We supply storage to data-centre operators, who buy by the terabyte and fill racks with drives that run day and night.
We need a 3.5-inch enterprise hard drive for their existing trays and backplanes.

1. Volume is 5 million a year. It is a quality product, but buyers compare price per terabyte, so cost matters in every piece.
2. Outline to SFF-8301: at most 147 x 101.6 x 26.1 mm. Mass at most 750 g.
3. Mounting holes, 6-32 UNC. Bottom: four, 41.28 mm from the plug end, 76.2 apart, 95.25 across. Sides: two each, 28.5 mm from the plug end, 101.6 apart, 6.35 from the bottom.
4. SATA data and power plug to SFF-8323, 7 + 15 contacts at 1.27 mm, at most 1.5 A each. It must mate blind on a backplane, with the rack running.
5. At least 20 TB. Our contracted recording disks are 95 mm across, 25 mm in the bore and 0.5 mm thick, and hold 2.2 TB each.
6. Average rotational wait at most 5 ms.
7. At most 10 W at work, from 5 V and 12 V.
8. Five years of continuous running without service, with the case at 5 to 60 °C, up to 3,000 m altitude.
9. Running, it must take a 50 g knock of 2 ms. Switched off, it must take a twisting shock of 20,000 rad/s² for 2 ms.
10. If power fails at any moment, the heads must reach a safe place unaided.

## Design

**1. Ten disks in 26.1 mm**

Nine disks hold 9 x 2.2 = 19.8 TB and miss the target. Ten hold 22 TB. At a pitch of 2.0 mm the stack is 9 x 2.0 + 0.5 = 18.5 mm high. The 1.5 mm between disks takes a 0.9 mm arm with 0.3 mm free on each side.

The bought spindle motor turns at 7200 rpm, so the average wait is 30/7200 s = 4.2 ms.

**2. Helium, because of the power limit**

Motor, controller, preamplifier and coil take 4 + 2 + 0.5 + 0.5 = 7 W. I budget 9 W with the driver, converters and the rest. Helium at 0.8 bar has about a ninth of the density of air. If only 1 W of the motor's power is gas drag, air would add several watts and break the 10 W limit.

The fill pressure balances the load on the covers. At 60 °C it rises to 0.8 x 333/293 = 0.91 bar, against 0.70 bar outside at 3,000 m: 0.21 bar outward. Cold at sea level the load is about 0.25 bar inward.

**3. Keeping the gas for five years**

A screwed cover on a rubber gasket is cheap, but helium passes through rubber. I use two covers:

- The inner cover, 0.9 mm stainless steel, has eleven screws and an EPDM gasket squeezed from 0.85 to 0.65 mm, or 24%. It holds the gas during test, while the drive can still be opened.
- The outer cover, 0.2 mm aluminium, is laser-welded to a rib on the base. It laps the rib by 0.63 mm. Adhesive film ties most of it to the inner cover, which keeps it from bulging there.

The base is die-cast A380 aluminium with a seal coat, milled bare along the weld. It weighs roughly 200 g. Zinc is 2.4 times as dense and would take the drive over 750 g. The heads' leads leave through a feedthrough soldered into the floor.

**4. The board goes beside the disks**

The motor's seat lies 23.6 mm from the cover's outer face. With 2.0 mm of casting behind it, the deck is at 25.6 mm, and the 0.5 mm left in the outline cannot take a full-length board 1.0 mm thick. The board is therefore shaped round the disk bulge and lies over the shallower actuator bay, with its parts facing the base. Thermal pads squeezed to 1.15 mm carry heat into the casting. For the controller that costs 2 W x 1.15 mm/(3 W/mK x 49 mm²) = 16 °C.

**5. Moving twenty heads**

A linear carriage needs about 26 mm of stroke. Only 48 mm lies between the disks' rims and the plug end, which leaves 22 mm for carriage, coil and magnets. A swinging arm fits: the pivot is 57 mm from the spindle, the heads are 46 mm from the pivot, and 37° of swing takes them from outside the disks to a radius of 21 mm.

The eleven arms are slit from one extruded 6061-T6 block, so their spacing does not add up from separate pieces. The tips are thinned to 0.55 mm to take the mount plates. A flat coil works between two magnets on 4 mm steel yokes. Shouldered posts hold a 2.8 mm gap for the 2.0 mm coil, 0.4 mm free on each side. Rubber sleeves on the posts end the swing.

**6. A safe place for the heads**

Heads could land on a reserved band of the disks, but that costs data area and leaves sliders resting on the disks in transit. An acetal ramp outside the rims lifts them off instead. Each lane has a crest and a parking place 0.06 mm lower on each face.

A return spring would fight the coil in every seek. The spinning disks store enough energy: ten at 1.09 x 10⁻⁵ kg m² and 754 rad/s hold 31 J. On power loss the motor acts as a generator and drives the arms home.

A steel pin in the coil fork is drawn by a tab on the magnets and latches the parked arms. I estimate 34 to 41 N mm of hold, still to be tested.

**7. Holding the disks true**

Disks and spacers weigh about 0.10 kg, so 50 g gives 50 N sideways. Six screws at 100 N press a spring clamp on the stack. With friction of 0.15, the hub flange alone holds 90 N. A moulded comb calms the gas ahead of the arms.

**8. Plugging in blind**

The plug has L-shaped tongues to the standard. Its guide slots run right through, so backplane posts cannot bottom. Half the contacts are 0.5 mm longer and make first. Three 12 V contacts share an estimated 2 A at spin-up, 0.67 A each.

**9. Making five million**

- Base: vacuum die casting, coated, then milled, drilled and tapped. This needs draft, cored corners and stock on the seats.
- Covers: progressive stamping, with even thickness and shallow dimples.
- Yokes: blanked from steel strip. The holes are smaller than the 4 mm thickness, so they are drilled.
- Clamp, spacers and yoke posts: turned. Spacers are then lapped, because their faces set the disk spacing.
- Ramp, comb and plug: injection moulded. One slide forms all the ramp's lanes, so no parting line crosses a sliding face.
- Suspensions, mount plates and contacts: stamped from thin strip.
- Pivot post: cold-headed, then ground. Crash stops and latch pin: cut from tube and wire. Gasket: moulded. Seals, film and foam: die-cut.
- Bought: disks, heads, motor, pivot cartridge, magnets, coil, flexes, feedthrough, chips, connectors and screws.

**10. Order of assembly**

1. Fit pivot post, feedthrough and motor to the base; bond and pot the motor flex.
2. Stack disks and spacers; screw on the clamp.
3. Slide in the comb. Screw down the lower yoke with its magnet. Slide the ramp over the rims and screw it down.
4. Lower the finished head stack beside the ramp and swing it on.
5. Plug in the head flex; add posts, stops, upper yoke and filter.
6. Screw on the inner cover, fill, seal screws and port, and test with the board, which then comes off again.
7. Bond and weld the outer cover; add the edge guards.
8. Turn over; fit foam, pads and the board with its plug.

**11. Check against the brief**

1. Volume: processes suit it. Cost: not costed; the price per terabyte has to be worked out before release.
2. Outline: not yet safe. The nominal 147 x 101.6 x 26.1 mm is the limit itself, with nothing left for tolerance; the nominal sizes must shrink by that. Mass: met; the pieces add up to about 627 g, and I carry 670 g as the budget.
3. Mounting holes: met. Bottom: 41.28 mm from the plug end, 76.2 apart, 95.25 across. Sides: 28.5, 101.6 apart, 6.35 from the bottom.
4. Plug: met in contact count (7 + 15), pitch (1.27 mm) and tongue sizes (20.57 and 10.41 mm wide, 1.23 mm thick). Contact current is 0.67 A of 1.5 A by estimate; blind mating with the rack running is to be tested.
5. Capacity: met, 22 TB.
6. Rotational wait: met, 4.2 ms.
7. Power: 9 W budgeted; to be tested.
8. Five years, temperature and altitude: to be tested, above all the leak rate of weld, feedthrough, glued motor seat and potted lead hole. Helium passes through epoxy too, so that loss over five years must be worked out.
9. Running knock: the clamp holds by calculation; disks bending toward the ramp's limiters 0.25 mm away and arms 0.3 mm away are to be tested. Twisting shock: to be tested. I estimate that the heads stay parked to 20,000 to 22,000 rad/s², which is almost no margin.
10. Power failure: to be tested.

Trade-offs, of which the first stays open and the others I accept:

- A stronger latch would help in shock, but the coil already needs an estimated 0.7 to 0.85 A to break free, of about 1.0 A available when hot and at low supply. The head stack must lose inertia, or gain an inertia latch, which isn't in the model yet.
- Two 0.19 mm lift tabs leave 0.26 mm in a 0.64 mm ramp lane. Crests moulded 0.1 mm high would leave 0.06 mm.
- The coil's torque falls by about a fifth at the ends of the swing.
- The comb reaches only seven of the nine gaps between disks, because its seat on the bay floor is higher than the last two.

design.py (build123d, millimetres) builds the pieces and their assembly, and ends with product, the parts list, where each made piece names the folder of its shop programs. Its other words: bodies: what moves as one, the first standing still; joins: how the copies of a body hold; joints: a tree, each at 0 in the pose drawn; holds_by: the pair that keeps a setting, or hand, or load; stops: copies that meet at the end of a range; cables: drawn only; order: each copy with the way it comes from, and how far; show: about six seconds of the product at work; bends: pressed aside as the other moves; in_place: wound, tied or threaded where it sits; yearly: how many are made in a year; spec: the ratings, loads, sizes and flows of such a product; tools: tool points with their payload. Part 1 of 2:

FILE: design.py
"""3.5-inch helium-filled hard drive with ten platters and a SATA plug, lying on its cover."""
from math import asin, atan2, cos, degrees, radians, sin, tan

from build123d import *


def polar(r, angle, about=(0, 0), aside=0):
    """The point r along a ray, and so far aside of it."""
    c, s = cos(radians(angle)), sin(radians(angle))
    return about[0] + r * c - aside * s, about[1] + r * s + aside * c


def both_sides(points):
    """An outline that is symmetric about x, from its +y half."""
    return points + [(x, -y) for x, y in reversed(points)]


# Outline and 6-32 UNC mounting holes to SFF-8301
LENGTH, WIDTH, HEIGHT = 147, 101.6, 26.1
END, SIDE = LENGTH / 2, WIDTH / 2
BOTTOM_HOLES = [(END - 41.28 - dx, y * 95.25 / 2) for dx in (0, 76.2) for y in (-1, 1)]
SIDE_HOLES_X, SIDE_HOLES_Z = (END - 28.5, END - 28.5 - 101.6), HEIGHT - 6.35
SIDE_PADS_X = (*SIDE_HOLES_X, END - 28.5 - 41.6)
# Tapped holes: diameter, pitch, tap drill, tapped depth, drilled depth
UNC, M2 = (3.5, 0.794, 2.7, 4.2, 5.5), (2, 0.4, 1.6, 4.2, 4.9)
UNC_MOUTH, SCREW_HEAD_H = 4.3, 0.5

# Base: heights above the cover's outer face
DRAFT, INNER_DRAFT = 2.5, 1.5
FLANGE_Z, PARTING_Z, RIM_Z, POCKET_Z, SHELF_Z, DECK_Z = 6.3, 8.7, 14.2, 21, 23.4, 25.6
LEDGE_Z, RAMP_SEAT_Z, BAY_Z, WELL_Z, ARM_WELL_Z = 1.9, 11, 18, 22, 23.3
RIB = both_sides([(-72.8, 34), (-56, SIDE), (58, SIDE), (69.7, 44)])
SEAM_INSET, SEAM_Z = 0.52, 0.6  # a bare band, milled 0.3 into the rib's drafted wall, keeps the paint away from the weld
RIB_R, OUTER_INSET, RECESS_INSET, BAY_INSET = 6, SEAM_INSET + 0.05, 1.2, 2.45
CORNER_SIDE, RAIL_Y, BULGE_R, WELL_R = SIDE - 0.4, 48.5, 50.7, 48.45
SPINDLE, PIVOT = (-22, 0), (33.2, 14.4)
DECK_EDGE = [(0, 39.6, 2), (6.5, 39.4), (11.4, 35), (10.8, 32), (19.3, 19.6, 1.5), (29, 23.3, 12), (42.8, 23.3, 10), (43.8, 4, 20),
             (39.6, -11), (33.6, -14.6, 3), (37.4, -18.4), (37.4, -32), (34.4, -33.6, 2), (34.4, -41, 2)]
PANELS = [[(-45, -46), (-20.3, -46), (-20.3, -21.3), (-45, -21.3)],
          [(-54.3, 16), (-38.5, 16), (-38.5, 23.3), (-22, 23.3), (-22, 47), (-38.5, 47), (-38.5, 42), (-45.5, 42),
           (-45.5, 26), (-54.3, 26)]]
LEAD_ANGLE, LEAD_R, LEAD_D, CHANNEL_Z = 51.5, 10, 3, 25.1
FLEX_FALL, FLEX_LOW, FLEX_END, FLEX_T = 41, 47, 55, 0.15  # along the motor flex, from the spindle
LANDING_Z = 22.6  # the flex's end, under the board's spring contacts
FLEX_PATH = [(FLEX_FALL, CHANNEL_Z), (FLEX_LOW, SHELF_Z), (48.6, SHELF_Z), (50.4, LANDING_Z)]

# Covers, over helium at 0.8 bar absolute
OUTER_T, SEAL_T, INNER_T, DIMPLE_D, SCREW_HOLE = 0.2, 0.1, 0.9, 4.4, 2.3
GASKET_W, GASKET_H, COVER_BOW, FILM_INSET = 0.85, 0.85, 0.05, 7
INNER_Z, INNER_INSET, GASKET_INSET = OUTER_T + SEAL_T + COVER_BOW, RECESS_INSET + 0.1, RECESS_INSET + 0.15
DIMPLE_H = LEDGE_Z - INNER_Z - INNER_T
COVER_POST = (37, -29)
COVER_SCREWS = [*both_sides([(-66.8, 27), (-48, 45.1), (4, 45.1), (63.8, 34)]), COVER_POST]
FILL_PORT, FILL_D, SEAL_D, FILM_HOLE = (48, -6), 1.5, 7.6, 8.4
GUARD_T, GUARD_W, GUARD_R = 0.15, 4.4, 1.8

# Disk stack
DISKS, DISK_D, DISK_BORE, DISK_T, PITCH, DISK_Z = 10, 95, 25, 0.5, 2, 3
SPACER_D, SPACER_BORE, SPACER_T = 32, 25.05, PITCH - DISK_T
HUB_FLANGE_Z = DISK_Z + (DISKS - 1) * PITCH + DISK_T
MOTOR_SEAT_Z, MOTOR_SEAT_D, MOTOR_BORE = 23.6, 33.2, 9
CLAMP_D, CLAMP_BORE, CLAMP_RIM_D, CLAMP_WEB, CLAMP_T = 30, 12, 26.4, 0.8, 0.9
CLAMP_Z, CLAMP_DISH_D, CLAMP_LIP, HUB_TOP = DISK_Z - CLAMP_T, 25.4, SCREW_HEAD_H, DISK_Z + 0.5
CLAMP_SCREWS = [polar(9.3, 60 * k) for k in range(6)]

# Actuator: x runs from the pivot to the heads
PARKED, SWING = 252, 37
ARM_T, ARM_RAIL, ARM_ROOT, SWAGE_X, ARM_TIP_R, SWAGE_D, BLOCK_R = 0.9, 1.7, 6.8, 34, 2.2, 2.2, 7
ARM_TIP_T, ARM_STEP_X, SWAGE_HOLE = 0.55, 32, SWAGE_D + 0.02
ARMS_Z = [DISK_Z - SPACER_T / 2 + k * PITCH for k in range(DISKS + 1)]
BLOCK_Z, BLOCK_TOP = ARMS_Z[0] - ARM_T / 2, ARMS_Z[-1] + ARM_T / 2
CARTRIDGE_D, CARTRIDGE_BORE, CARTRIDGE_Z, SHAFT_D = 11, 4, 2.4, 6
PIVOT_BOSS_Z, PIVOT_BORE, PIVOT_BORE_DEPTH, POST_FOOT, POST_COLLAR_D = 18, 4, 5.4, 4.4, 6.6
BLOCK_BORE, BLOCK_LIP_D, POST_SEAT_D, POST_FOOT_D = CARTRIDGE_D + 0.02, 10.2, CARTRIDGE_BORE - 0.02, PIVOT_BORE + 0.02
POST_TOP, POST_COLLAR_Z = LEDGE_Z + 1, 17.2
PLATE_X, PLATE_W, PLATE_T, COLLAR_H = (-1.8, 3), 4, 0.1, 0.2
BEAM_T, BEAM_W, BEAM_HOLE, BEAM_HINGE_X, HEAD_X, TAB_END, TAB_W = 0.05, 3.2, 2.3, 38, 46, 53.5, 0.3
BEAM_ANGLE, BEAM_R, BEAM_PRELOAD, HINGE_L, HINGE_LEG = 0.5, 1, 7.5, 2, 0.8
RAIL_X, RAIL_R, RAIL_ANGLE, RAIL_LEGS = 39.3, 4 * BEAM_T, 60, (0.22, 0.03)
SLIDER, GIMBAL_H, FLEXURE_T = (1.2, 0.7, 0.18), 0.07, 0.02
COIL_T, LEG_ANGLE, LEG_W, COIL_IN, COIL_OUT, COIL_PLAY = 2, 25, 4.2, 12.8, 27.6, 0.1
FORK_W, FORK_R, FORK_SKEW = 2.4, 28, 2  # the skew offsets the preamplifier's weight
YOKE_T, YOKE_R, MAGNET_T, MAGNET_R, MAGNET_GAP = 4, (8.5, 30), 2.5, (12.5, 25), 2.8
POST_D, POST_BORE, POST_L, STOP_D, POST_R = 4.6, 2.4, 2 * MAGNET_T + MAGNET_GAP, 6.6, 25.5
SPIGOT_D, SPIGOT_L, SPIGOT_HOLE, YOKE_PIN_D = 3.55, 1.5, 3.6, 2.2
YOKE_PIN_Z, YOKE_PIN_CHAMFER, YOKE_STUD_D, DIAMOND, MOAT_D, MOAT_Z = BAY_Z - 2, 0.3, 3.2, (1.7, 0.8), 10.5, BAY_Z + 0.3
STOP_L = POST_L - 0.2
YOKE_Z = BAY_Z - 2 * YOKE_T - POST_L
COIL_Z = YOKE_Z + YOKE_T + (POST_L - COIL_T) / 2
FORK_EDGE = LEG_W / 2 + FORK_W
YOKE_ANGLE = PARKED - 180 + FORK_SKEW - SWING / 2
POST_ANGLE = SWING / 2 + LEG_ANGLE + degrees(asin((FORK_EDGE + STOP_D / 2) / POST_R))
YOKE_HOLES = [(POST_R, POST_ANGLE), (27.3, 45), (20, 40)]  # radius and angle of the pairs of posts, screws and pins
YOKE_POSTS, YOKE_SCREWS, YOKE_PINS = [[polar(r, YOKE_ANGLE + s * angle, PIVOT) for s in (1, -1)] for r, angle in YOKE_HOLES]
LOBES, LOBE_D = [polar(29.1, 180 + FORK_SKEW - s * LEG_ANGLE, aside=-s * 4) for s in (1, -1)], 5.2  # the prongs' ends, beyond the stops
LATCH_PIN, LATCH_D, LATCH_HOLE = LOBES[0], 1.5, 1.55
LATCH_TAB_R, LATCH_TAB_HALF, LUG_R, LUG_D = 31.4, 4, 31.6, 20  # the magnets' tabs, and the yokes' lugs behind them
LATCH_TAB_ANGLE = degrees(atan2(LATCH_PIN[1], LATCH_PIN[0])) + PARKED - 360 - YOKE_ANGLE + LATCH_TAB_HALF  # its flank lies over the parked pin
RAMP_X, RAMP_WALL, RAMP_HOLE, RAMP_FOOT, FINGER_L = TAB_END + 0.4, 1, (60.2, 1.5), 2.5, 1.3
LANE = [(-5.4, 0.1), (-3.9, 0.68), (-1.4, 0.68), (-0.7, 0.62), (1.3, 0.62), (2, 0.4)]  # half a finger: slope, crest, parking place
LIMITER_Y, LIMITER_GAP, RAMP_SLIDE = -7.5, 0.25, 1.2
KEYWAY_W, KEYWAY_DEPTH, KEYWAY_Y, KEY_END, BUSH_D, BUSH_FLANGE = 5, 1, (-2, 5.7), 4.3, 3.2, 0.3
KEY_Z, KEY_PLAY, WAIST_W, WAIST_L = RAMP_SEAT_Z - KEYWAY_DEPTH - 0.2, 0.08, 4.7, 3.6
RAMP_SCREW = polar(RAMP_HOLE[0], PARKED, PIVOT, RAMP_HOLE[1])
SHROUD_R, SHROUD_ANGLES, SHROUD_Z = (48.3, 51), (22, 60), 2.4
SPOILER_R, SPOILER_ANGLE, SPOILER_D, SPOILER_WEB, SPOILER_SEAT_Z = 55, 48, 5, 2, 17
SPOILER_SCREW = polar(SPOILER_R, SPOILER_ANGLE, SPINDLE)
FEEDTHROUGH, WINDOW, WINDOW_R, BRACKET_SCREW = (47, -24), (5, 13), 2.2, (47, -37)
SOLDER_SEAT, SOLDER_SEAT_Z, SOLDER_GAP, CONNECTOR, CONNECTOR_H = (9.2, 17.2), POCKET_Z - 0.3, 0.1, (4.5, 12), 1
FILTER_R, FILTER_ANGLE, FILTER, FILTER_H, ADSORBENT = 50.6, 35, (1.4, 8), BAY_Z - INNER_Z - INNER_T, (58, -20)
BAY_SCREWS = [*YOKE_POSTS, *YOKE_SCREWS, BRACKET_SCREW]

# Board
BOARD_Z, BOARD_T, BOARD_HOLE, PIN_D, PIN_HOLE = 24, 1, 2.4, 1.5, 1.65
BOARD_SCREWS = [(6.6, 45.9), (56.2, 45.9), (43.3, 23), (39, -14.9), (37.8, -35.5), (41.7, -45.2)]
PLUG_SCREWS = [(59.9, -32), (70, 47.3)]
BOARD_PINS = [(2.4, 43.6), (68, -45.8)]
SPOT_D, FOAM_T = 5, 2
OPEN_HOLES = [(24, 26.4, 3), (62, -20.9, 2.6), (67.8, -40.9, 1), (45.2, -40.7, 0.9)]
PROBE_HOLES, PROBE_D = [(60.8 + 1.27 * k, -27.6) for k in range(3)], 0.65
BOARD_EDGE = [(0.5, 48, 2), (0.5, 40.1, 2), (6.8, 39.9), (12, 35.2), (11.4, 32.2), (19.5, 20.2, 1.2), (28.9, 23.8, 12), (43.3, 23.8, 10.5),
              (44.3, 4, 20), (40.1, -11.4), (34.4, -14.6, 2.6), (38, -18.2), (38, -32.4), (35, -34, 1.6), (35, -43.8), (38.6, -48),
              (70, -48), (70, -33.5), (72.8, -33.5), (72.8, -26.8), (66.2, -26.8), (66.2, -9.7), (72.8, -9.7), (72.8, -2.3),
              (66.2, -2.3), (66.2, 43.8), (72.8, 43.8), (72.8, 50), (64.4, 50), (64.4, 48), (36, 48), (36, 43.8, 3.4),
              (28.4, 43.8, 3.4), (28.4, 48)]
CONTROLLER, CONTROLLER_W, CONTROLLER_H = (53.5, -1), 14, 1.3
DRIVER, DRIVER_W, DRIVER_H = (35, 33), 7, 0.85
PAD_W, PAD_T, PAD_GAP = 7, 1.5, 1.15
PEDESTALS = [(CONTROLLER, BOARD_Z - CONTROLLER_H - PAD_GAP), (DRIVER, BOARD_Z - DRIVER_H - PAD_GAP)]
MOTOR_CONTACTS = polar(52, LEAD_ANGLE, SPINDLE)

# SATA device plug to SFF-8323: L-shaped tongues, 7 + 15 contacts at 1.27
PLUG_BACK, PLUG_FLOOR_X, PLUG_FRONT, PLUG_Z, PLUG_TOP, EAR_Z, HEADER_Z = 66.5, 68.4, 73.3, 19.5, 26, 22.8, 17.5
TONGUE_Z, TONGUE_T, KEY_W, KEY_H = HEIGHT - 3.5, 1.23, 1.15, 2.4
POWER_Y, POWER_W, DATA_W, TONGUE_GAP = SIDE - 13.43, 20.57, 10.41, 2.41
DATA_Y = POWER_Y - POWER_W - TONGUE_GAP
TONGUES = [(POWER_Y - POWER_W, POWER_Y, POWER_Y - POWER_W), (DATA_Y - DATA_W, DATA_Y, DATA_Y - KEY_W)]  # from, to, key
MOUTH_Y, MOUTH_W, MOUTH_Z = (POWER_Y + DATA_Y - DATA_W) / 2, 39.4, PLUG_Z + 0.9
GUIDE_SPAN, GUIDE_W, GUIDE_FLARE, TONGUE_CHAMFER = 41.2, 2.2, 0.7, 0.3
LIPS_Y, LIP_W, LIP_END, LIP_Z = (-26.5, -2, 43.5), 0.7, 71.2, BOARD_Z + BOARD_T + 0.35
LIP_LEAD, PLUG_LIFT = (0.8, 0.25), 0.2  # the plug slides on with its tails lifted over the solder paste, and is then set down
LATCH_WINDOW, DETENT_DEPTH = (2.4, 7), 0.2
CONTACTS = {**{f"S{k + 1}": 4.8 + 1.27 * k for k in range(7)}, **{f"P{k + 1}": 18.75 + 1.27 * k for k in range(15)}}
FIRST_MATE = ("S1", "S4", "S7", "P3", "P4", "P5", "P6", "P7", "P10", "P12", "P13")
TIP_L, TIP_W = 0.6, 0.4
CONTACT_W, CONTACT_T, CONTACT_R, JOG_ANGLE, JOG_X, TAIL_X = 0.84, 0.25, 0.4, 45, 66.2, 62.8
CONTACT_Z = TONGUE_Z + TONGUE_T / 2 - CONTACT_T
LONG_TIP, SHORT_TIP = 72.9, 72.4
HEADER_PINS_Y, HEADER_PIN_Z, HEADER_PIN_T, HEADER_TAIL_X = (-19.3, -17.3), 19.6, 0.5, 64.4


def outline(points, r=0, inset=0):
    """A polygon with corners of radius r; a point's third number is a radius of its own."""
    clockwise = sum(a[0] * b[1] - a[1] * b[0] for a, b in zip(points, points[1:] + points[:1])) < 0
    with BuildSketch() as sketch:
        Polygon(*[p[:2] for p in (points[::-1] if clockwise else points)], align=None)
        if inset:
            offset(amount=-inset, kind=Kind.INTERSECTION)
        for x, y, radius, *_ in [(*p, r) for p in points if r]:
            fillet(sketch.vertices().sort_by_distance((x, y, 0))[0], radius)
    return sketch.sketch


def panel(x0, x1, y0, y1, r=0):
    return outline([(x0, y0), (x1, y0), (x1, y1), (x0, y1)], r)


def centred(x, y, r=0):
    return panel(-x / 2, x / 2, -y / 2, y / 2, r)


def discs(places, d):
    with BuildSketch() as sketch:
        with Locations(*places):
            Circle(d / 2)
    return sketch.sketch


def sector(r0, r1, half):
    with BuildSketch() as sketch:
        with BuildLine():
            for r in (r0, r1):
                CenterArc((0, 0), r, -half, 2 * half)
            for a in (-half, half):
                Line(polar(r0, a), polar(r1, a))
        make_face()
    return sketch.sketch


def prism(sketch, z0, z1, taper=0, mode=Mode.ADD, end_r=0):
    """Extrudes a sketch from z0 up or down to z1, narrowing by the taper."""
    start = Plane((0, 0, z0), z_dir=(0, 0, z1 - z0))
    for face in sketch.faces():
        with BuildPart() as feature:
            extrude(face.moved(Pos(0, 0, z0)), abs(z1 - z0), dir=start.z_dir)
            if taper:
                draft(feature.faces().sort_by(Axis.Z)[1:-1], start, taper)
            if end_r:
                fillet(feature.edges().group_by(Axis(start.origin, start.z_dir))[-1], end_r)
        add(feature.part, mode=mode)


def pocket(sketch, z0, z1, taper=0, end_r=0):
    prism(sketch, z0, z1, taper, Mode.SUBTRACT, end_r)


def turned(profile):
    """Revolves (radius, z) points about z."""
    revolve(outline(profile).rotate(Axis.X, 90).faces(), Axis.Z)


def tapped(planes, thread):
    """Blind tapped holes, each going down from a plane's origin."""
    d, _, core, depth, drilled = thread
    with Locations(*planes):
        Cylinder(d / 2, depth, align=(Align.CENTER, Align.CENTER, Align.MAX), mode=Mode.SUBTRACT)
        Cylinder(core / 2, drilled, align=(Align.CENTER, Align.CENTER, Align.MAX), mode=Mode.SUBTRACT)


def facing(places, z, way):
    return [Plane((*p, z), z_dir=(0, 0, way)) for p in places]


def tube(d, bore, length):
    with BuildPart() as part:
        prism(discs([(0, 0)], d), 0, length)
        Hole(bore / 2)
    return part.part


def flat(sketch, thickness):
    with BuildPart() as part:
        prism(sketch, 0, thickness)
    return part.part


def on_spindle(z=0, angle=0):
    return Pos(*SPINDLE, z) * Rot(0, 0, angle)


def on_pivot(z=0, angle=PARKED):
    return Pos(*PIVOT, z) * Rot(0, 0, angle)


def rib_outline(inset):
    return outline(RIB, RIB_R - inset, inset)


def lead_strip(start, end, width):
    """A strip along the motor flex."""
    return outline([polar(r, LEAD_ANGLE, SPINDLE, s * width / 2) for r, s in ((start, -1), (end, -1), (end, 1), (start, 1))])


def lead_section(points, width, mode=Mode.ADD):
    """Extrudes (radius, z) points across the motor flex."""
    plane = Plane((*SPINDLE, 0), x_dir=(*polar(1, LEAD_ANGLE), 0), z_dir=(*polar(1, LEAD_ANGLE - 90), 0))
    extrude((plane * outline(points)).faces(), width / 2, both=True, mode=mode)


def keyway_outline(play=0):
    """Takes the ramp's key: its sides set the ramp's angle, its round end the reach toward the disks"""
    with BuildSketch() as keyway:
        with Locations((RAMP_HOLE[0], sum(KEYWAY_Y) / 2)):
            SlotCenterToCenter(KEYWAY_Y[1] - KEYWAY_Y[0], KEYWAY_W - 2 * play, rotation=90)
    return keyway.sketch


def diamond_outline():
    """The yoke's second pin is relieved toward the first, so that it sets the angle and leaves their pitch free"""
    along, across = DIAMOND
    with BuildSketch() as diamond:
        Circle(YOKE_PIN_D / 2)
        add(outline([(along, 0), (0, across), (-along, 0), (0, -across)]), mode=Mode.INTERSECT)
    return Pos(YOKE_PINS[1]) * Rot(0, 0, YOKE_ANGLE) * diamond.sketch


def shroud_outline():
    """A wall round the disks ahead of the arms, with a slot for the spoiler and a grooved window for the filter"""
    first, last = SHROUD_ANGLES
    with BuildSketch() as shroud:
        add(on_spindle(0, (first + last) / 2) * sector(*SHROUD_R, (last - first) / 2))
        add(on_spindle(0, FILTER_ANGLE) * sector(SHROUD_R[0], SHROUD_R[1] + 2, 7))
        add(on_spindle(0, FILTER_ANGLE) * Pos(FILTER_R, 0) * (centred(FILTER[0], FILTER[1] + 0.2) + centred(8, FILTER[1] - 2.6)), mode=Mode.SUBTRACT)
        add(on_spindle(0, SPOILER_ANGLE) * panel(0, SPOILER_R, -SPOILER_WEB / 2 - 0.05, SPOILER_WEB / 2 + 0.05), mode=Mode.SUBTRACT)
    return shroud.sketch

def base_casting(stock=0):
    """The base before its holes are cut, with stock on the faces that are milled."""
    with BuildSketch() as mounts:
        add(discs(BOTTOM_HOLES, 7.8))
        x = BOTTOM_HOLES[0][0]
        for s in (-1, 1):
            add(panel(x - 8, x + 8, s * 48, s * SIDE))
        fillet(mounts.vertices().filter_by(lambda v: abs(v.X - x) < 4 and abs(abs(v.Y) - 48) < 0.01), 1.5)
        add(panel(-END, END, -SIDE, SIDE), mode=Mode.INTERSECT)
    with BuildSketch() as bay:
        add(rib_outline(BAY_INSET))
        add(panel(-6, END, -SIDE, SIDE), mode=Mode.INTERSECT)
        (x0, y0), (x1, y1) = COVER_SCREWS[2:4]
        for s in (-1, 1):
            add(panel(x0 - 3.4, x0 + 3.4, s * (y0 - 3.4), s * WIDTH, 3) + panel(x1 - 3.4, LENGTH, s * y1 - 3.4, s * y1 + 3.4, 3), mode=Mode.SUBTRACT)
        fillet(bay.vertices().filter_by(lambda v: v.X < 8 and abs(v.Y) > 48), 1)
    with BuildSketch() as hub_boss:
        add(discs([SPINDLE], 40.6))
        add(outline([polar(20.3, LEAD_ANGLE + s * 53, SPINDLE) for s in (-1, 1)] +
                    [polar(24, LEAD_ANGLE, SPINDLE, s * 7.4) for s in (1, -1)]))
        make_hull()
    with BuildPart() as base:
        # Weld rib and flange, on the cover's side of the parting
        prism(rib_outline(0), PARTING_Z, OUTER_T - stock, INNER_DRAFT)
        for frame in (panel(-END, END, -CORNER_SIDE, CORNER_SIDE, 3), panel(-63.3, 59.5, -SIDE, SIDE)):
            prism(frame, PARTING_Z, FLANGE_Z, INNER_DRAFT)
        for y0, y1 in ((-42, -11), (11, 38)):
            prism(panel(68, END - 0.1, y0, y1), FLANGE_Z, 5, INNER_DRAFT)
        # Cored corners at the disk end, each with a fin for a side hole
        prism(panel(-END, 0, -CORNER_SIDE, CORNER_SIDE, 3), PARTING_Z, RIM_Z, DRAFT, end_r=0.8)
        for s in (-1, 1):
            pocket(panel(-END + 2.2, -45, s * 18, s * 48, 2.5), RIM_Z, PARTING_Z, DRAFT, 1)
            prism(panel(-63.3, -40, s * 47.4, s * SIDE), PARTING_Z, RIM_Z, DRAFT)
            prism(panel(-61.5, -40, s * 47.4, s * SIDE), PARTING_Z, DECK_Z, DRAFT, end_r=0.8)
        # Deck, disk bulge and rails
        prism(panel(-45, 59.5, -SIDE, SIDE), PARTING_Z, DECK_Z, DRAFT, end_r=0.8)
        prism(panel(50, END, -CORNER_SIDE, CORNER_SIDE, 3), PARTING_Z, DECK_Z, DRAFT, end_r=0.6)
        prism(discs([SPINDLE], 2 * BULGE_R), PARTING_Z, DECK_Z, DRAFT, end_r=4)
        for s in (-1, 1):
            prism(panel(-5.5, 59.5, s * 47.6, s * SIDE), PARTING_Z, HEIGHT + stock, DRAFT)
            prism(panel(55, 63.4, s * 47.6, s * CORNER_SIDE), PARTING_Z, HEIGHT + stock, DRAFT)
        # Board pocket, with a shelf over the disks' edge and under the motor flex
        pocket(outline([(0, RAIL_Y), *DECK_EDGE, (27, -41), (27, -RAIL_Y), (70.6, -RAIL_Y), (70.6, -34.6), (76, -34.6),
                        (76, 43), (66, 43), (66, RAIL_Y)], 0.9), HEIGHT + 0.5, POCKET_Z, DRAFT, 0.5)
        pocket(panel(63.6, 76, 40, 53), HEIGHT + 0.5, EAR_Z - 0.4, DRAFT)
        prism(discs([SPINDLE], 99.8), POCKET_Z, SHELF_Z, DRAFT)
        prism(lead_strip(46, FLEX_END + 1, 8) + discs([SPOILER_SCREW], 5), POCKET_Z, LANDING_Z, DRAFT)
        # Relief of the deck: hub boss, panels for the casting marks, pivot dimple, flex channel
        prism(hub_boss.sketch, DECK_Z, DECK_Z + 0.3, 30)
        for points in PANELS:
            pocket(outline(points, 0.6), DECK_Z, DECK_Z - 0.3, 20)
        pocket(discs([PIVOT], 7.6), DECK_Z, DECK_Z - 1, 25)
        pocket(discs([polar(1.5, LEAD_ANGLE + 180, SPINDLE)], 17), HEIGHT, CHANNEL_Z, 20)
        lead_section([(5, CHANNEL_Z), *FLEX_PATH, (FLEX_PATH[-1][0], HEIGHT), (5, HEIGHT)], 8, Mode.SUBTRACT)
        # Bosses, locating pins and pads
        prism(mounts.sketch, PARTING_Z, HEIGHT + stock, DRAFT)
        prism(discs(BOARD_SCREWS, SPOT_D + 0.1), POCKET_Z, BOARD_Z + stock, DRAFT)
        prism(discs(PLUG_SCREWS, 4.7), POCKET_Z, EAR_Z + stock, DRAFT)
        prism(discs(BAY_SCREWS, 4.6) + discs(BOARD_PINS, 5), POCKET_Z, BOARD_Z - 0.2, DRAFT)
        prism(discs(BOARD_PINS, PIN_D), BOARD_Z - 0.2, BOARD_Z + BOARD_T + 0.4, DRAFT, end_r=0.4)
        for place, z in PEDESTALS:
            prism(Pos(place) * centred(PAD_W + 1, PAD_W + 1, 1), POCKET_Z, z, DRAFT)
        for s in (-1, 1):
            prism(panel(42, 48, s * 43.6, s * 49), POCKET_Z, 22.6, DRAFT)
            for x in SIDE_PADS_X:
                prism(panel(x - 3.7, x + 3.7, s * 48.6, s * SIDE), PARTING_Z, 22.7, 0.5)
            for x in (-67.3, 63.5):
                prism(panel(x - 1.9, x + 1.9, s * 49, s * SIDE), FLANGE_Z, 11.2)
        # Inside: cover recess, disk well, actuator bay and the well for the last arm
        pocket(rib_outline(RECESS_INSET + stock), -1, LEDGE_Z - stock)
        pocket(discs([SPINDLE], 2 * WELL_R), LEDGE_Z - 0.5, WELL_Z, INNER_DRAFT, 0.5)
        pocket(bay.sketch, LEDGE_Z - 0.5, BAY_Z, INNER_DRAFT)
        pocket(discs([PIVOT], 2 * BLOCK_R + 1.2), BAY_Z, ARM_WELL_Z, INNER_DRAFT, 0.5)
        pocket(outline([(29, 20.6), (-13, -12), (-13, -16), (-4, -27), (8, -37.2), (21, -39.4), (31, -39.4), (33, -15), (40.6, 13)], 2), BAY_Z, ARM_WELL_Z, INNER_DRAFT, 0.5)
        pocket(discs([SPINDLE], MOTOR_SEAT_D - 2 * stock), WELL_Z, MOTOR_SEAT_Z - stock)
        # Pivot boss, ramp seat, and pads behind the side holes and the plug
        prism(discs([PIVOT], 9.6), ARM_WELL_Z, PIVOT_BOSS_Z - stock, INNER_DRAFT)
        prism(outline([(6, -49), (33, -49), (33, -39.4), (21, -39.4), (11, -37.7), (6, -41)]), BAY_Z, RAMP_SEAT_Z + 2, INNER_DRAFT)
        prism(outline([(9.2, -49), (9.2, -37.9, 3.4), (20.8, -39.9, 1), (20.8, -49, 0.5)], 0.5), RAMP_SEAT_Z + 2, RAMP_SEAT_Z - KEYWAY_DEPTH, INNER_DRAFT)
        for s in (-1, 1):
            prism(panel(41, 49, s * 44.2, s * 49), BAY_Z, 16.4, INNER_DRAFT)
        prism(outline([(64, 42), (64, -28.5), (56.6, -28.5), (56.6, -36), (68, -36), (68, 42)]), BAY_Z, 15.2, INNER_DRAFT)
        # Shroud, spoiler seat, the post under the cover and the studs for the lower yoke's pins
        prism(shroud_outline(), BAY_Z, SHROUD_Z, INNER_DRAFT)
        prism(discs([SPOILER_SCREW], SPOILER_D), BAY_Z, SPOILER_SEAT_Z - stock, INNER_DRAFT)
        prism(discs([COVER_POST], 5.6), BAY_Z, LEDGE_Z - stock, INNER_DRAFT)
        prism(discs(YOKE_PINS, YOKE_STUD_D), BAY_Z, YOKE_PIN_Z, INNER_DRAFT)
        # Deep pockets outside: over the ramp's seat, and round the plug
        pocket(outline([(10, -RAIL_Y), (28.4, -RAIL_Y, 2.4), (28.4, -41.2), (22, -41.2, 8), (10, -39)], 1.4), HEIGHT + 0.5, 17, DRAFT, 0.8)
        pocket(panel(65.8, 77, -34.4, 44.2, 1), HEIGHT, PLUG_Z - 0.4, DRAFT)
        pocket(panel(65.7, 77, -27.6, -9, 1), HEIGHT, HEADER_Z - 0.4, DRAFT)
        for y0, y1 in ((-34, 17.3), (18.7, 43)):
            pocket(panel(69.2, 78, y0, y1, 2), PLUG_Z, PARTING_Z, DRAFT, 1)
    return base.part


# M2 holes of the base, by the face that they start from
OUTER_HOLES = [(*p, BOARD_Z) for p in BOARD_SCREWS] + [(*p, EAR_Z) for p in PLUG_SCREWS]
INNER_HOLES = [(*p, LEDGE_Z) for p in COVER_SCREWS] + [(*RAMP_SCREW, RAMP_SEAT_Z), (*SPOILER_SCREW, SPOILER_SEAT_Z)] + [(*p, BAY_Z) for p in BAY_SCREWS]
LEAD_HOLE = polar(LEAD_R, LEAD_ANGLE, SPINDLE)


def make_base():
    mounts = facing(BOTTOM_HOLES, HEIGHT, 1) + [Plane((x, s * SIDE, SIDE_HOLES_Z), z_dir=(0, s, 0)) for x in SIDE_HOLES_X for s in (-1, 1)]
    with BuildPart() as base:
        add(base_casting())
        pocket(discs(BOARD_SCREWS, SPOT_D), BOARD_Z, HEIGHT)
        pocket(rib_outline(-1) - rib_outline(SEAM_INSET), 0, SEAM_Z)
        pocket(on_pivot() * keyway_outline(), RAMP_SEAT_Z - KEYWAY_DEPTH, RAMP_SEAT_Z)
        # The lower yoke's pins are milled down into a moat, so that it lies flat at their roots
        pocket(discs(YOKE_PINS, MOAT_D), YOKE_PIN_Z, MOAT_Z)
        prism(discs(YOKE_PINS, YOKE_PIN_D), MOAT_Z, YOKE_PIN_Z)
        chamfer(base.edges(Select.LAST).group_by(Axis.Z)[0], YOKE_PIN_CHAMFER)
        pocket(discs(YOKE_PINS[1:], YOKE_STUD_D) - diamond_outline(), YOKE_PIN_Z, MOAT_Z)
        tapped(mounts, UNC)
        with Locations(*mounts):
            Cone(0, UNC_MOUTH / 2, UNC_MOUTH / 2, align=(Align.CENTER, Align.CENTER, Align.MAX), mode=Mode.SUBTRACT)
        tapped([Plane(p, z_dir=(0, 0, 1)) for p in OUTER_HOLES] + [Plane(p, z_dir=(0, 0, -1)) for p in INNER_HOLES], M2)
        pocket(discs([SPINDLE], MOTOR_BORE) + discs([LEAD_HOLE], LEAD_D), WELL_Z, HEIGHT)
        pocket(discs([PIVOT], PIVOT_BORE), PIVOT_BOSS_Z, PIVOT_BOSS_Z + PIVOT_BORE_DEPTH)
        pocket(Pos(FEEDTHROUGH) * centred(*WINDOW, WINDOW_R), BAY_Z, POCKET_Z)
        pocket(Pos(FEEDTHROUGH) * centred(*SOLDER_SEAT, WINDOW_R), SOLDER_SEAT_Z, POCKET_Z + 0.1)
    return base.part


def make_outer_cover():
    return flat(rib_outline(OUTER_INSET), OUTER_T)


DIMPLES = [*COVER_SCREWS, SPINDLE, PIVOT]


def make_inner_cover():
    """Its dimples sink the screw heads and set the gasket's squeeze"""
    with BuildPart() as cover:
        prism(rib_outline(INNER_INSET), 0, INNER_T)
        prism(discs(DIMPLES, DIMPLE_D + 2 * DIMPLE_H), INNER_T, INNER_T + DIMPLE_H, 45)
        pocket(discs(DIMPLES, DIMPLE_D + 2 * DIMPLE_H), 0, DIMPLE_H, 45)
        pocket(discs(DIMPLES, SCREW_HOLE) + discs([FILL_PORT], FILL_D), 0, LEDGE_Z)
    return cover.part


def make_gasket():
    """A soft bead, Shore A 30, squeezed by a quarter; moulded instead of dispensed"""
    with BuildPart() as gasket:
        prism(rib_outline(GASKET_INSET), 0, GASKET_H)
        pocket(rib_outline(GASKET_INSET + GASKET_W), 0, GASKET_H)
    return gasket.part


def make_cover_seal():
    return flat(discs([(0, 0)], SEAL_D), SEAL_T)


def film_outline():
    """Adhesive film that bonds the two covers, so that the outer one does not bulge; it ends short of the seam, where the foil flexes"""
    with BuildSketch() as film:
        add(outline(RIB, RIB_R, FILM_INSET))
        add(discs([*DIMPLES, FILL_PORT], FILM_HOLE), mode=Mode.SUBTRACT)
    return film.sketch


def guard_path(end):
    """The rib's end, and a leg along each of its bevels."""
    (x, y), (bx, by) = (RIB[3], RIB[2]) if end > 0 else (RIB[0], RIB[1])
    angle = degrees(asin((by - y) / Vector(bx - x, by - y).length))
    return abs(x), y, angle, Vector(bx - x, by - y).length - 2


def make_edge_guard(end):
    """A foil strip stuck round one end of the weld rib."""
    x, y, angle, leg = guard_path(end)
    tip = polar(leg, 180 - angle, (0, y))
    with BuildPart() as guard:
        with BuildSketch():
            with BuildLine():
                FilletPolyline(tip, (0, y), (0, -y), (tip[0], -tip[1]), radius=RIB_R)
                offset(amount=GUARD_T, side=Side.LEFT)
            make_face()
        extrude(amount=GUARD_W, dir=(0, 0, 1))
        fillet(guard.edges().filter_by(lambda e: abs(e.length - GUARD_T) < 0.01 and e.center().X < tip[0] + 1), GUARD_R)
    return guard.part


def make_stator():
    """Fixed part of the spindle motor: spigot, flange, windings and shaft"""
    with BuildPart() as stator:
        turned([(0, LEDGE_Z), (2.5, LEDGE_Z), (2.5, 10), (9, 10), (9, 23), (12, 23), (12, MOTOR_SEAT_Z), (MOTOR_BORE / 2 - 0.02, MOTOR_SEAT_Z),
                (MOTOR_BORE / 2 - 0.02, CHANNEL_Z), (0, CHANNEL_Z)])
        tapped(facing([(0, 0)], LEDGE_Z, -1), M2)
    return stator.part


def make_hub():
    """Turning part of the spindle motor"""
    top, seat = HUB_TOP, DISK_BORE / 2 - 0.02
    with BuildPart() as hub:
        turned([(2.53, CLAMP_Z + 0.2), (CLAMP_BORE / 2 - 0.03, CLAMP_Z + 0.2), (CLAMP_BORE / 2 - 0.03, top), (seat - 0.6, top),
                (seat - 0.6, DISK_Z + 0.1), (seat, DISK_Z + 0.1), (seat, HUB_FLANGE_Z), (SPACER_D / 2, HUB_FLANGE_Z), (SPACER_D / 2, 23.1), (12.4, 23.1), (12.4, 22.6), (9.3, 22.6), (9.3, 9.95), (2.53, 9.95)])
        tapped(facing(CLAMP_SCREWS, top, -1), M2)
    return hub.part


def make_platter():
    return tube(DISK_D, DISK_BORE, DISK_T)


def make_disk_spacer():
    return tube(SPACER_D, SPACER_BORE, SPACER_T)


def make_disk_clamp():
    """A spring disc: its web stands clear of the hub, so six screws at 100 N each press its rim on the stack"""
    with BuildPart() as clamp:
        turned([(CLAMP_BORE / 2, 0), (CLAMP_DISH_D / 2 - 1.2, 0), (CLAMP_DISH_D / 2, -CLAMP_LIP), (CLAMP_D / 2, -CLAMP_LIP), (CLAMP_D / 2, CLAMP_T), (CLAMP_RIM_D / 2, CLAMP_T),
                (CLAMP_RIM_D / 2 - 0.6, CLAMP_WEB), (CLAMP_BORE / 2, CLAMP_WEB)])
        pocket(discs(CLAMP_SCREWS, SCREW_HOLE), 0, CLAMP_T)
    return clamp.part


def wedge(aside, start, end):
    """What lies between the coil's legs and so far aside of their middle lines, from start to the radius end."""
    with BuildSketch() as sketch:
        add(outline(both_sides([polar(r, 180 - LEG_ANGLE, aside=-aside) for r in (2 * end, start - aside)])))
        add(panel(-end, -start, -end, end) & Circle(end, mode=Mode.PRIVATE), mode=Mode.INTERSECT)
    return Rot(0, 0, FORK_SKEW) * sketch.sketch


def arm_outline():
    with BuildSketch() as arm:
        Circle(BLOCK_R)
        add(outline(both_sides([(0, BLOCK_R), (SWAGE_X, ARM_TIP_R)])))
        add(discs([(SWAGE_X, 0)], 2 * ARM_TIP_R))
    return arm.sketch


def coil_outline(width):
    """The coil's eye, and a winding of that width round it."""
    with BuildSketch() as coil:
        add(wedge(-LEG_W / 2, COIL_IN, COIL_OUT))
        fillet(coil.vertices(), 1.2)
        if width:
            offset(amount=width)
    return coil.sketch


def fork_outline(stock=0):
    """Two prongs beside the coil, open at the end so that no eddy current runs round it; one's lobe holds the latch pin,
    and the other's balances it"""
    with BuildSketch() as fork:
        add(wedge(FORK_EDGE, 1, FORK_R))
        add(discs(LOBES, LOBE_D))
        fillet(fork.vertices().filter_by(lambda v: COIL_IN < Vector(v).length < COIL_OUT), 0.5)
        add(coil_outline(LEG_W + COIL_PLAY - stock), mode=Mode.SUBTRACT)
    return fork.sketch


def arm_window():
    """Lightens the arms until the coil balances them"""
    return outline(both_sides([(x, BLOCK_R - (BLOCK_R - ARM_TIP_R) * x / SWAGE_X - ARM_RAIL) for x in (8, 26)]), 1)


def make_arm_block():
    """Eleven arms with thinner tips, and the coil's fork; a lip in the bore seats the cartridge and sets the heads' height"""
    with BuildPart() as block:
        prism(arm_outline(), BLOCK_Z, BLOCK_TOP)
        for z in ARMS_Z[:-1]:
            for x, t in ((ARM_ROOT, ARM_T), (ARM_STEP_X, ARM_TIP_T)):
                pocket(panel(x, TAB_END, -BLOCK_R, BLOCK_R), z + t / 2, z + PITCH - t / 2)
        prism(fork_outline(), COIL_Z, COIL_Z + COIL_T)
        pocket(arm_window(), BLOCK_Z, BLOCK_TOP)
        for place, d in (((0, 0), BLOCK_LIP_D), ((SWAGE_X, 0), SWAGE_HOLE), (LATCH_PIN, LATCH_HOLE)):
            pocket(discs([place], d), BLOCK_Z, BLOCK_TOP)
        pocket(discs([(0, 0)], BLOCK_BORE), CARTRIDGE_Z, BLOCK_TOP)
    return block.part


def make_voice_coil():
    """A flat winding whose two legs stay under opposite poles through the whole swing"""
    return flat(coil_outline(LEG_W) - coil_outline(0), COIL_T)


BEAM_ROOT_X = SWAGE_X + PLATE_X[0]

BEAM_WINDOW = (BEAM_HINGE_X - HINGE_L / 2, BEAM_HINGE_X + HINGE_L / 2, HINGE_LEG - BEAM_W / 2, BEAM_W / 2 - HINGE_LEG, 0.1)
BEAM_BEND = Pos(BEAM_HINGE_X, 0, 0) * Rot(0, -BEAM_ANGLE, 0) * Pos(-BEAM_HINGE_X, 0, 0)
BEAM_EDGE = [(RAIL_X, BEAM_W / 2), (TAB_END, TAB_W / 2)]
BEAM_TAPER = degrees(atan2((TAB_W - BEAM_W) / 2, TAB_END - RAIL_X))


def rail_section(leg):
    """The bend and the leg of a rail: across the beam's edge, and up."""
    with BuildSketch() as section:
        add(Pos(0, -RAIL_R) * Rot(0, 0, 90 - RAIL_ANGLE / 2) * sector(RAIL_R, RAIL_R + BEAM_T, RAIL_ANGLE / 2))
        add(Pos(0, -RAIL_R) * Rot(0, 0, -RAIL_ANGLE) * panel(0, leg, RAIL_R, RAIL_R + BEAM_T))
    return section.sketch


def make_suspension():
    """Presses its head on the disk with 25 mN. Its rails turn away from the disk: they stiffen the beam, and make the lift tab
    a boat whose round side slides on the ramp and stands 0.2 off the disk; stamped instead of etched"""
    with BuildPart() as blade:
        prism(outline(both_sides([(BEAM_HINGE_X, BEAM_W / 2), *BEAM_EDGE])), 0, BEAM_T)
        across = [Plane((*p, 0), x_dir=(*polar(1, BEAM_TAPER + 90), 0), z_dir=(*polar(1, BEAM_TAPER), 0)) for p in BEAM_EDGE]
        rail = loft([(plane * rail_section(leg)).face() for plane, leg in zip(across, RAIL_LEGS)], ruled=True)
        mirror(rail, Plane.XZ)
    with BuildPart() as beam:
        prism(panel(BEAM_ROOT_X, BEAM_HINGE_X, -BEAM_W / 2, BEAM_W / 2), 0, BEAM_T)
        add(BEAM_BEND * blade.part)
        pocket(discs([(SWAGE_X, 0)], BEAM_HOLE) + panel(*BEAM_WINDOW), -1, 1)
    return beam.part


def plate_outline():
    return panel(*PLATE_X, -PLATE_W / 2, PLATE_W / 2, 0.4)


def make_mount_plate():
    """Lies on an arm's tip with its collar in the hole, and carries the suspension; a drawn collar instead of a coined boss"""
    with BuildPart() as plate:
        prism(plate_outline(), 0, PLATE_T)
        prism(discs([(0, 0)], SWAGE_D), -COLLAR_H, 0)
        Hole((SWAGE_D - PLATE_T) / 2)
    return plate.part


def make_head():
    flexure = [(-3.6, 0), (-2.6, 0), (-0.8, GIMBAL_H - FLEXURE_T), (SLIDER[0] / 2, GIMBAL_H - FLEXURE_T)]
    with BuildPart() as head:
        with BuildSketch(Plane.XZ):
            add(outline(flexure + [(x, z + FLEXURE_T) for x, z in reversed(flexure)]))
        extrude(amount=0.5, both=True)
        prism(discs([(0, 0)], 0.3), 0, GIMBAL_H)
        with Locations(Pos(0, 0, GIMBAL_H - FLEXURE_T / 2) * Rot(0, BEAM_ANGLE, 0)):
            Box(*SLIDER[:2], SLIDER[2] + FLEXURE_T / 2, align=(Align.CENTER, Align.CENTER, Align.MIN))
    return head.part


def make_ramp():
    """A finger in each disk's plane lifts two tabs over a crest and parks them behind it; the wall straddles the disks' rims, and limits them in a shock"""
    back, foot, (start, _), (end, _) = RAMP_X + RAMP_WALL, RAMP_SEAT_Z - RAMP_FOOT, LANE[0], LANE[-1]
    with BuildPart() as ramp:
        prism(panel(RAMP_X, back, LIMITER_Y, end), ARMS_Z[0] - 0.5, ARMS_Z[-1] + 0.5)
        for z in ARMS_Z[:-1]:
            pocket(panel(RAMP_X, back, LIMITER_Y, start - 0.4), z + SPACER_T / 2 - LIMITER_GAP, z + PITCH - SPACER_T / 2 + LIMITER_GAP)
        with BuildSketch(Plane.YZ.offset(RAMP_X)):
            with Locations(*[(0, z + PITCH / 2) for z in ARMS_Z[:-1]]):
                add(outline(both_sides(LANE)))
        extrude(amount=-FINGER_L)
        prism(outline([(back, start), (RAMP_HOLE[0], KEYWAY_Y[0] - 2), (RAMP_HOLE[0], KEY_END), (back + 2, KEY_END), (back, end)]),
              foot, KEY_Z)
        prism(keyway_outline(KEY_PLAY) & panel(back, END, LIMITER_Y, KEY_END), foot, RAMP_SEAT_Z)
        # The key bears on two lands; its waist leaves room for the swell round the pressed bush
        pocket(Pos(RAMP_HOLE) * (centred(KEYWAY_W, WAIST_L) - centred(WAIST_W, WAIST_L)), KEY_Z, RAMP_SEAT_Z)
        pocket(discs([RAMP_HOLE], BUSH_D - 0.1), 0, HEIGHT)
    return ramp.part


def make_ramp_bush():
    """Takes the screw's load off the plastic"""
    with BuildPart() as bush:
        prism(discs([(0, 0)], BUSH_D), 0, RAMP_FOOT)
        prism(discs([(0, 0)], BUSH_D + 1.2), -BUSH_FLANGE, 0)
        Hole(1.1)
    return bush.part


def make_spoiler():
    """A comb that calms the gas ahead of the arms; its web is keyed in the shroud"""
    root = WELL_R - SPOILER_R
    with BuildPart() as spoiler:
        prism(discs([(0, 0)], SPOILER_D), YOKE_Z, SPOILER_SEAT_Z)
        prism(panel(root, -1.5, -SPOILER_WEB / 2, SPOILER_WEB / 2), DISK_Z + DISK_T, SPOILER_SEAT_Z)
        for z in ARMS_Z[1:8]:
            prism(outline(both_sides([(root - 6, 0.6), (root, SPOILER_WEB / 2)])), z - 0.4, z + 0.4)
        pocket(discs([(0, 0)], SCREW_HOLE), 0, HEIGHT)
    return spoiler.part


YOKE_DRILLS = [(polar(r, s * angle), d) for (r, angle), d in zip(YOKE_HOLES, (SPIGOT_HOLE, SCREW_HOLE, SCREW_HOLE)) for s in (1, -1)]


def yoke_outline():
    """A round lug backs the magnet's tab; the rest of the rim stays clear of the base's pads"""
    with BuildSketch() as yoke:
        add(sector(*YOKE_R, POST_ANGLE + 8))
        add(discs([polar(LUG_R - LUG_D / 2, LATCH_TAB_ANGLE)], LUG_D))
        fillet(yoke.vertices(), 2.5)
    return yoke.sketch


def make_yoke():
    """Carries a magnet and closes its field; the lower one is pinned and screwed down before the heads go in"""
    with BuildPart() as yoke:
        prism(yoke_outline(), 0, YOKE_T)
        for place, d in YOKE_DRILLS:
            pocket(discs([place], d), 0, YOKE_T)
    return yoke.part


def make_magnet():
    """Two poles; the tab reaches past the latch pin and draws it, and so the fork against the outer stop"""
    with BuildPart() as magnet:
        prism(sector(*MAGNET_R, SWING / 2 + LEG_ANGLE + 8), 0, MAGNET_T)
        prism(Rot(0, 0, LATCH_TAB_ANGLE) * sector(MAGNET_R[1] - 1, LATCH_TAB_R, LATCH_TAB_HALF), 0, MAGNET_T)
    return magnet.part


def make_yoke_post():
    """Its shoulders set the magnets' gap, and its spigots locate it in both yokes"""
    end = [(POST_BORE / 2, -SPIGOT_L), (SPIGOT_D / 2 - 0.3, -SPIGOT_L), (SPIGOT_D / 2, 0.3 - SPIGOT_L), (SPIGOT_D / 2, 0), (POST_D / 2, 0)]
    with BuildPart() as post:
        turned(end + [(r, POST_L - z) for r, z in reversed(end)])
    return post.part


def make_crash_stop():
    return tube(STOP_D, POST_D, STOP_L)


def make_pivot_post():
    """Its foot is pressed into the base; a cover screw clamps the cartridge's shaft on its collar"""
    seat, foot, end = POST_SEAT_D / 2, POST_FOOT_D / 2, PIVOT_BOSS_Z + POST_FOOT
    with BuildPart() as post:
        turned([(0, POST_TOP), (seat - 0.2, POST_TOP), (seat, POST_TOP + 0.2), (seat, POST_COLLAR_Z), (POST_COLLAR_D / 2, POST_COLLAR_Z),
                (POST_COLLAR_D / 2, PIVOT_BOSS_Z), (foot, PIVOT_BOSS_Z), (foot, end - 0.3), (foot - 0.2, end), (0, end)])
        tapped(facing([(0, 0)], POST_TOP, -1), M2)
    return post.part


def make_pivot_shaft():
    """Fixed part of the pivot cartridge: a hollow shaft that slips over the post"""
    with BuildPart() as shaft:
        prism(discs([(0, 0)], SHAFT_D), LEDGE_Z, POST_COLLAR_Z)
        pocket(discs([(0, 0)], CARTRIDGE_BORE), POST_TOP - 0.2, POST_COLLAR_Z)
        Hole(SCREW_HOLE / 2)
    return shaft.part


def make_pivot_sleeve():
    """Turning part of the pivot cartridge, on two preloaded ball bearings"""
    return tube(CARTRIDGE_D, SHAFT_D + 0.1, POST_COLLAR_Z - 0.3 - CARTRIDGE_Z)


def make_preamplifier():
    """The moving end of the head flex, on the arm block's flank"""
    flank = [(x, BLOCK_R - (BLOCK_R - ARM_TIP_R) * x / SWAGE_X) for x in (0, 9)]
    return flat(outline(flank + [(x, y + 1) for x, y in reversed(flank)]), 14)


def make_flex_bracket():
    """The fixed end of the head flex, plugged onto the feedthrough"""
    with BuildPart() as bracket:
        prism(centred(10, 18, 1), BAY_Z - 3, BAY_Z)
        prism(panel(-3, 3, -16, -8, 1), BAY_Z - 2, BAY_Z)
        prism(panel(-5, -3.5, 3, 9), 5, BAY_Z)
        pocket(centred(3, 10), BAY_Z - 1.5, BAY_Z)
        pocket(discs([(0, BRACKET_SCREW[1] - FEEDTHROUGH[1])], SCREW_HOLE), 0, BAY_Z)
    return bracket.part


def make_feedthrough():
    """Takes the heads' and the coil's leads through the floor, gas-tight"""
    with BuildPart() as feedthrough:
        prism(centred(*[size - 2 * SOLDER_GAP for size in SOLDER_SEAT], WINDOW_R - SOLDER_GAP), SOLDER_SEAT_Z + SOLDER_GAP, POCKET_Z + 1)
        prism(centred(*CONNECTOR), POCKET_Z + 1, BOARD_Z - CONNECTOR_H)
        prism(centred(3, 10), BAY_Z - 1.5, POCKET_Z)
    return feedthrough.part


def make_motor_flex():
    path = [(LEAD_R - 0.1, CHANNEL_Z), *FLEX_PATH, (FLEX_END, LANDING_Z)]
    with BuildPart() as flex:
        lead_section(path + [(r, z + FLEX_T) for r, z in reversed(path)], 5.8)
        lead_section([(LEAD_R - 0.1, MOTOR_SEAT_Z), (LEAD_R + 0.1, MOTOR_SEAT_Z), (LEAD_R + 0.1, CHANNEL_Z), (LEAD_R - 0.1, CHANNEL_Z)], 2.4)
        for aside in (-2, 0, 2):
            prism(Pos(polar(0, LEAD_ANGLE, aside=aside)) * lead_strip(17.8, 20, 1.6), CHANNEL_Z + FLEX_T, CHANNEL_Z + FLEX_T + 0.1)
    return flex.part


def make_potting():
    """Epoxy that seals the motor flex's way in."""
    with BuildPart() as potting:
        prism(outline([polar(r, LEAD_ANGLE, SPINDLE, a) for r, a in both_sides([(6, 3.9), (12.4, 3.9)])], 1.5), CHANNEL_Z, DECK_Z + 0.3)
        prism(outline([polar(r, LEAD_ANGLE, SPINDLE, a) for r, a in both_sides([(6, 6), (9.6, 6), (12.4, 3.6)])], 1.5), DECK_Z + 0.3, DECK_Z + 0.45, 45)
        prism(discs([LEAD_HOLE], LEAD_D), MOTOR_SEAT_Z, CHANNEL_Z)
        add(make_motor_flex(), mode=Mode.SUBTRACT)
    return potting.part


def shaft_seal_outline():
    with BuildSketch() as seal:
        add(discs([(-2.4, 0)], 13.6))
        add(discs([(0.8, 0)], 9.8))
        make_hull()
    return seal.sketch


def make_shaft_seal():
    return flat(shaft_seal_outline(), SEAL_T)


def make_board():
    """Lies with its parts up; it is turned over onto the base."""
    with BuildPart() as board:
        prism(outline(BOARD_EDGE, 0.6), 0, BOARD_T)
        pocket(discs(BOARD_SCREWS + PLUG_SCREWS, BOARD_HOLE) + discs(BOARD_PINS, PIN_HOLE) + discs(PROBE_HOLES, PROBE_D), 0, BOARD_T)
        for x, y, d in OPEN_HOLES:
            pocket(discs([(x, y)], d), 0, BOARD_T)
        mirror(about=Plane.XZ, mode=Mode.REPLACE)
    return board.part


def foam_outline():
    """The board's small parts press into it"""
    return outline([(41.5, 29), (47, 29), (47, 23), (60, 23), (60, 42), (33, 42), (33, 38), (41.5, 38)], 1)


JOG_H = BOARD_Z - CONTACT_Z - CONTACT_T
JOG_RUN = JOG_H / tan(radians(JOG_ANGLE))


def make_contact(tip):
    """A blade on the tongue, jogged up to its pad on the board."""
    z = CONTACT_Z + CONTACT_T / 2
    with BuildPart() as contact:
        with BuildSketch(Plane.XZ):
            with BuildLine():
                FilletPolyline((tip, z), (JOG_X, z), (JOG_X - JOG_RUN, z + JOG_H), (TAIL_X, z + JOG_H), radius=CONTACT_R + CONTACT_T / 2)
            trace(line_width=CONTACT_T)
        extrude(amount=CONTACT_W / 2, both=True)
        prism(outline(both_sides([(TAIL_X, CONTACT_W / 2), (tip - TIP_L, CONTACT_W / 2), (tip, TIP_W / 2)])), PLUG_Z, PLUG_TOP, mode=Mode.INTERSECT)
    return contact.part


def header_pin_outline():
    t, z, x = HEADER_PIN_T, HEADER_PIN_Z - HEADER_PIN_T / 2, PLUG_BACK + 0.7
    return outline([(x, z), (73, z), (73, z + t), (x + t, z + t), (x + t, BOARD_Z), (HEADER_TAIL_X, BOARD_Z), (HEADER_TAIL_X, BOARD_Z - t), (x, BOARD_Z - t)], 0.2)


def make_header_pin():
    return flat(header_pin_outline(), HEADER_PIN_T)


def plug_metal():
    """The long contacts, the short contacts and the header pins, in their places."""
    long, short, pin = make_contact(LONG_TIP), make_contact(SHORT_TIP), make_header_pin()
    return ([Pos(0, y) * long for name, y in CONTACTS.items() if name in FIRST_MATE],
            [Pos(0, y) * short for name, y in CONTACTS.items() if name not in FIRST_MATE],
            [Pos(0, y + HEADER_PIN_T / 2) * Rot(90, 0, 0) * pin for y in HEADER_PINS_Y])


def guide_slots(start):
    """Blind-mate guides: they run right through, so that a backplane's posts never bottom."""
    return [panel(start, END, MOUTH_Y + s * GUIDE_SPAN / 2, MOUTH_Y + s * (GUIDE_SPAN / 2 - GUIDE_W)) for s in (-1, 1)]


def latch_windows():
    """Under each tongue a cable's latch catches in the wall, and its detent in the tongue's back."""
    return [Pos(PLUG_FLOOR_X + LATCH_WINDOW[0] / 2, (y0 + y1) / 2) * centred(*LATCH_WINDOW) for y0, y1, _ in TONGUES]
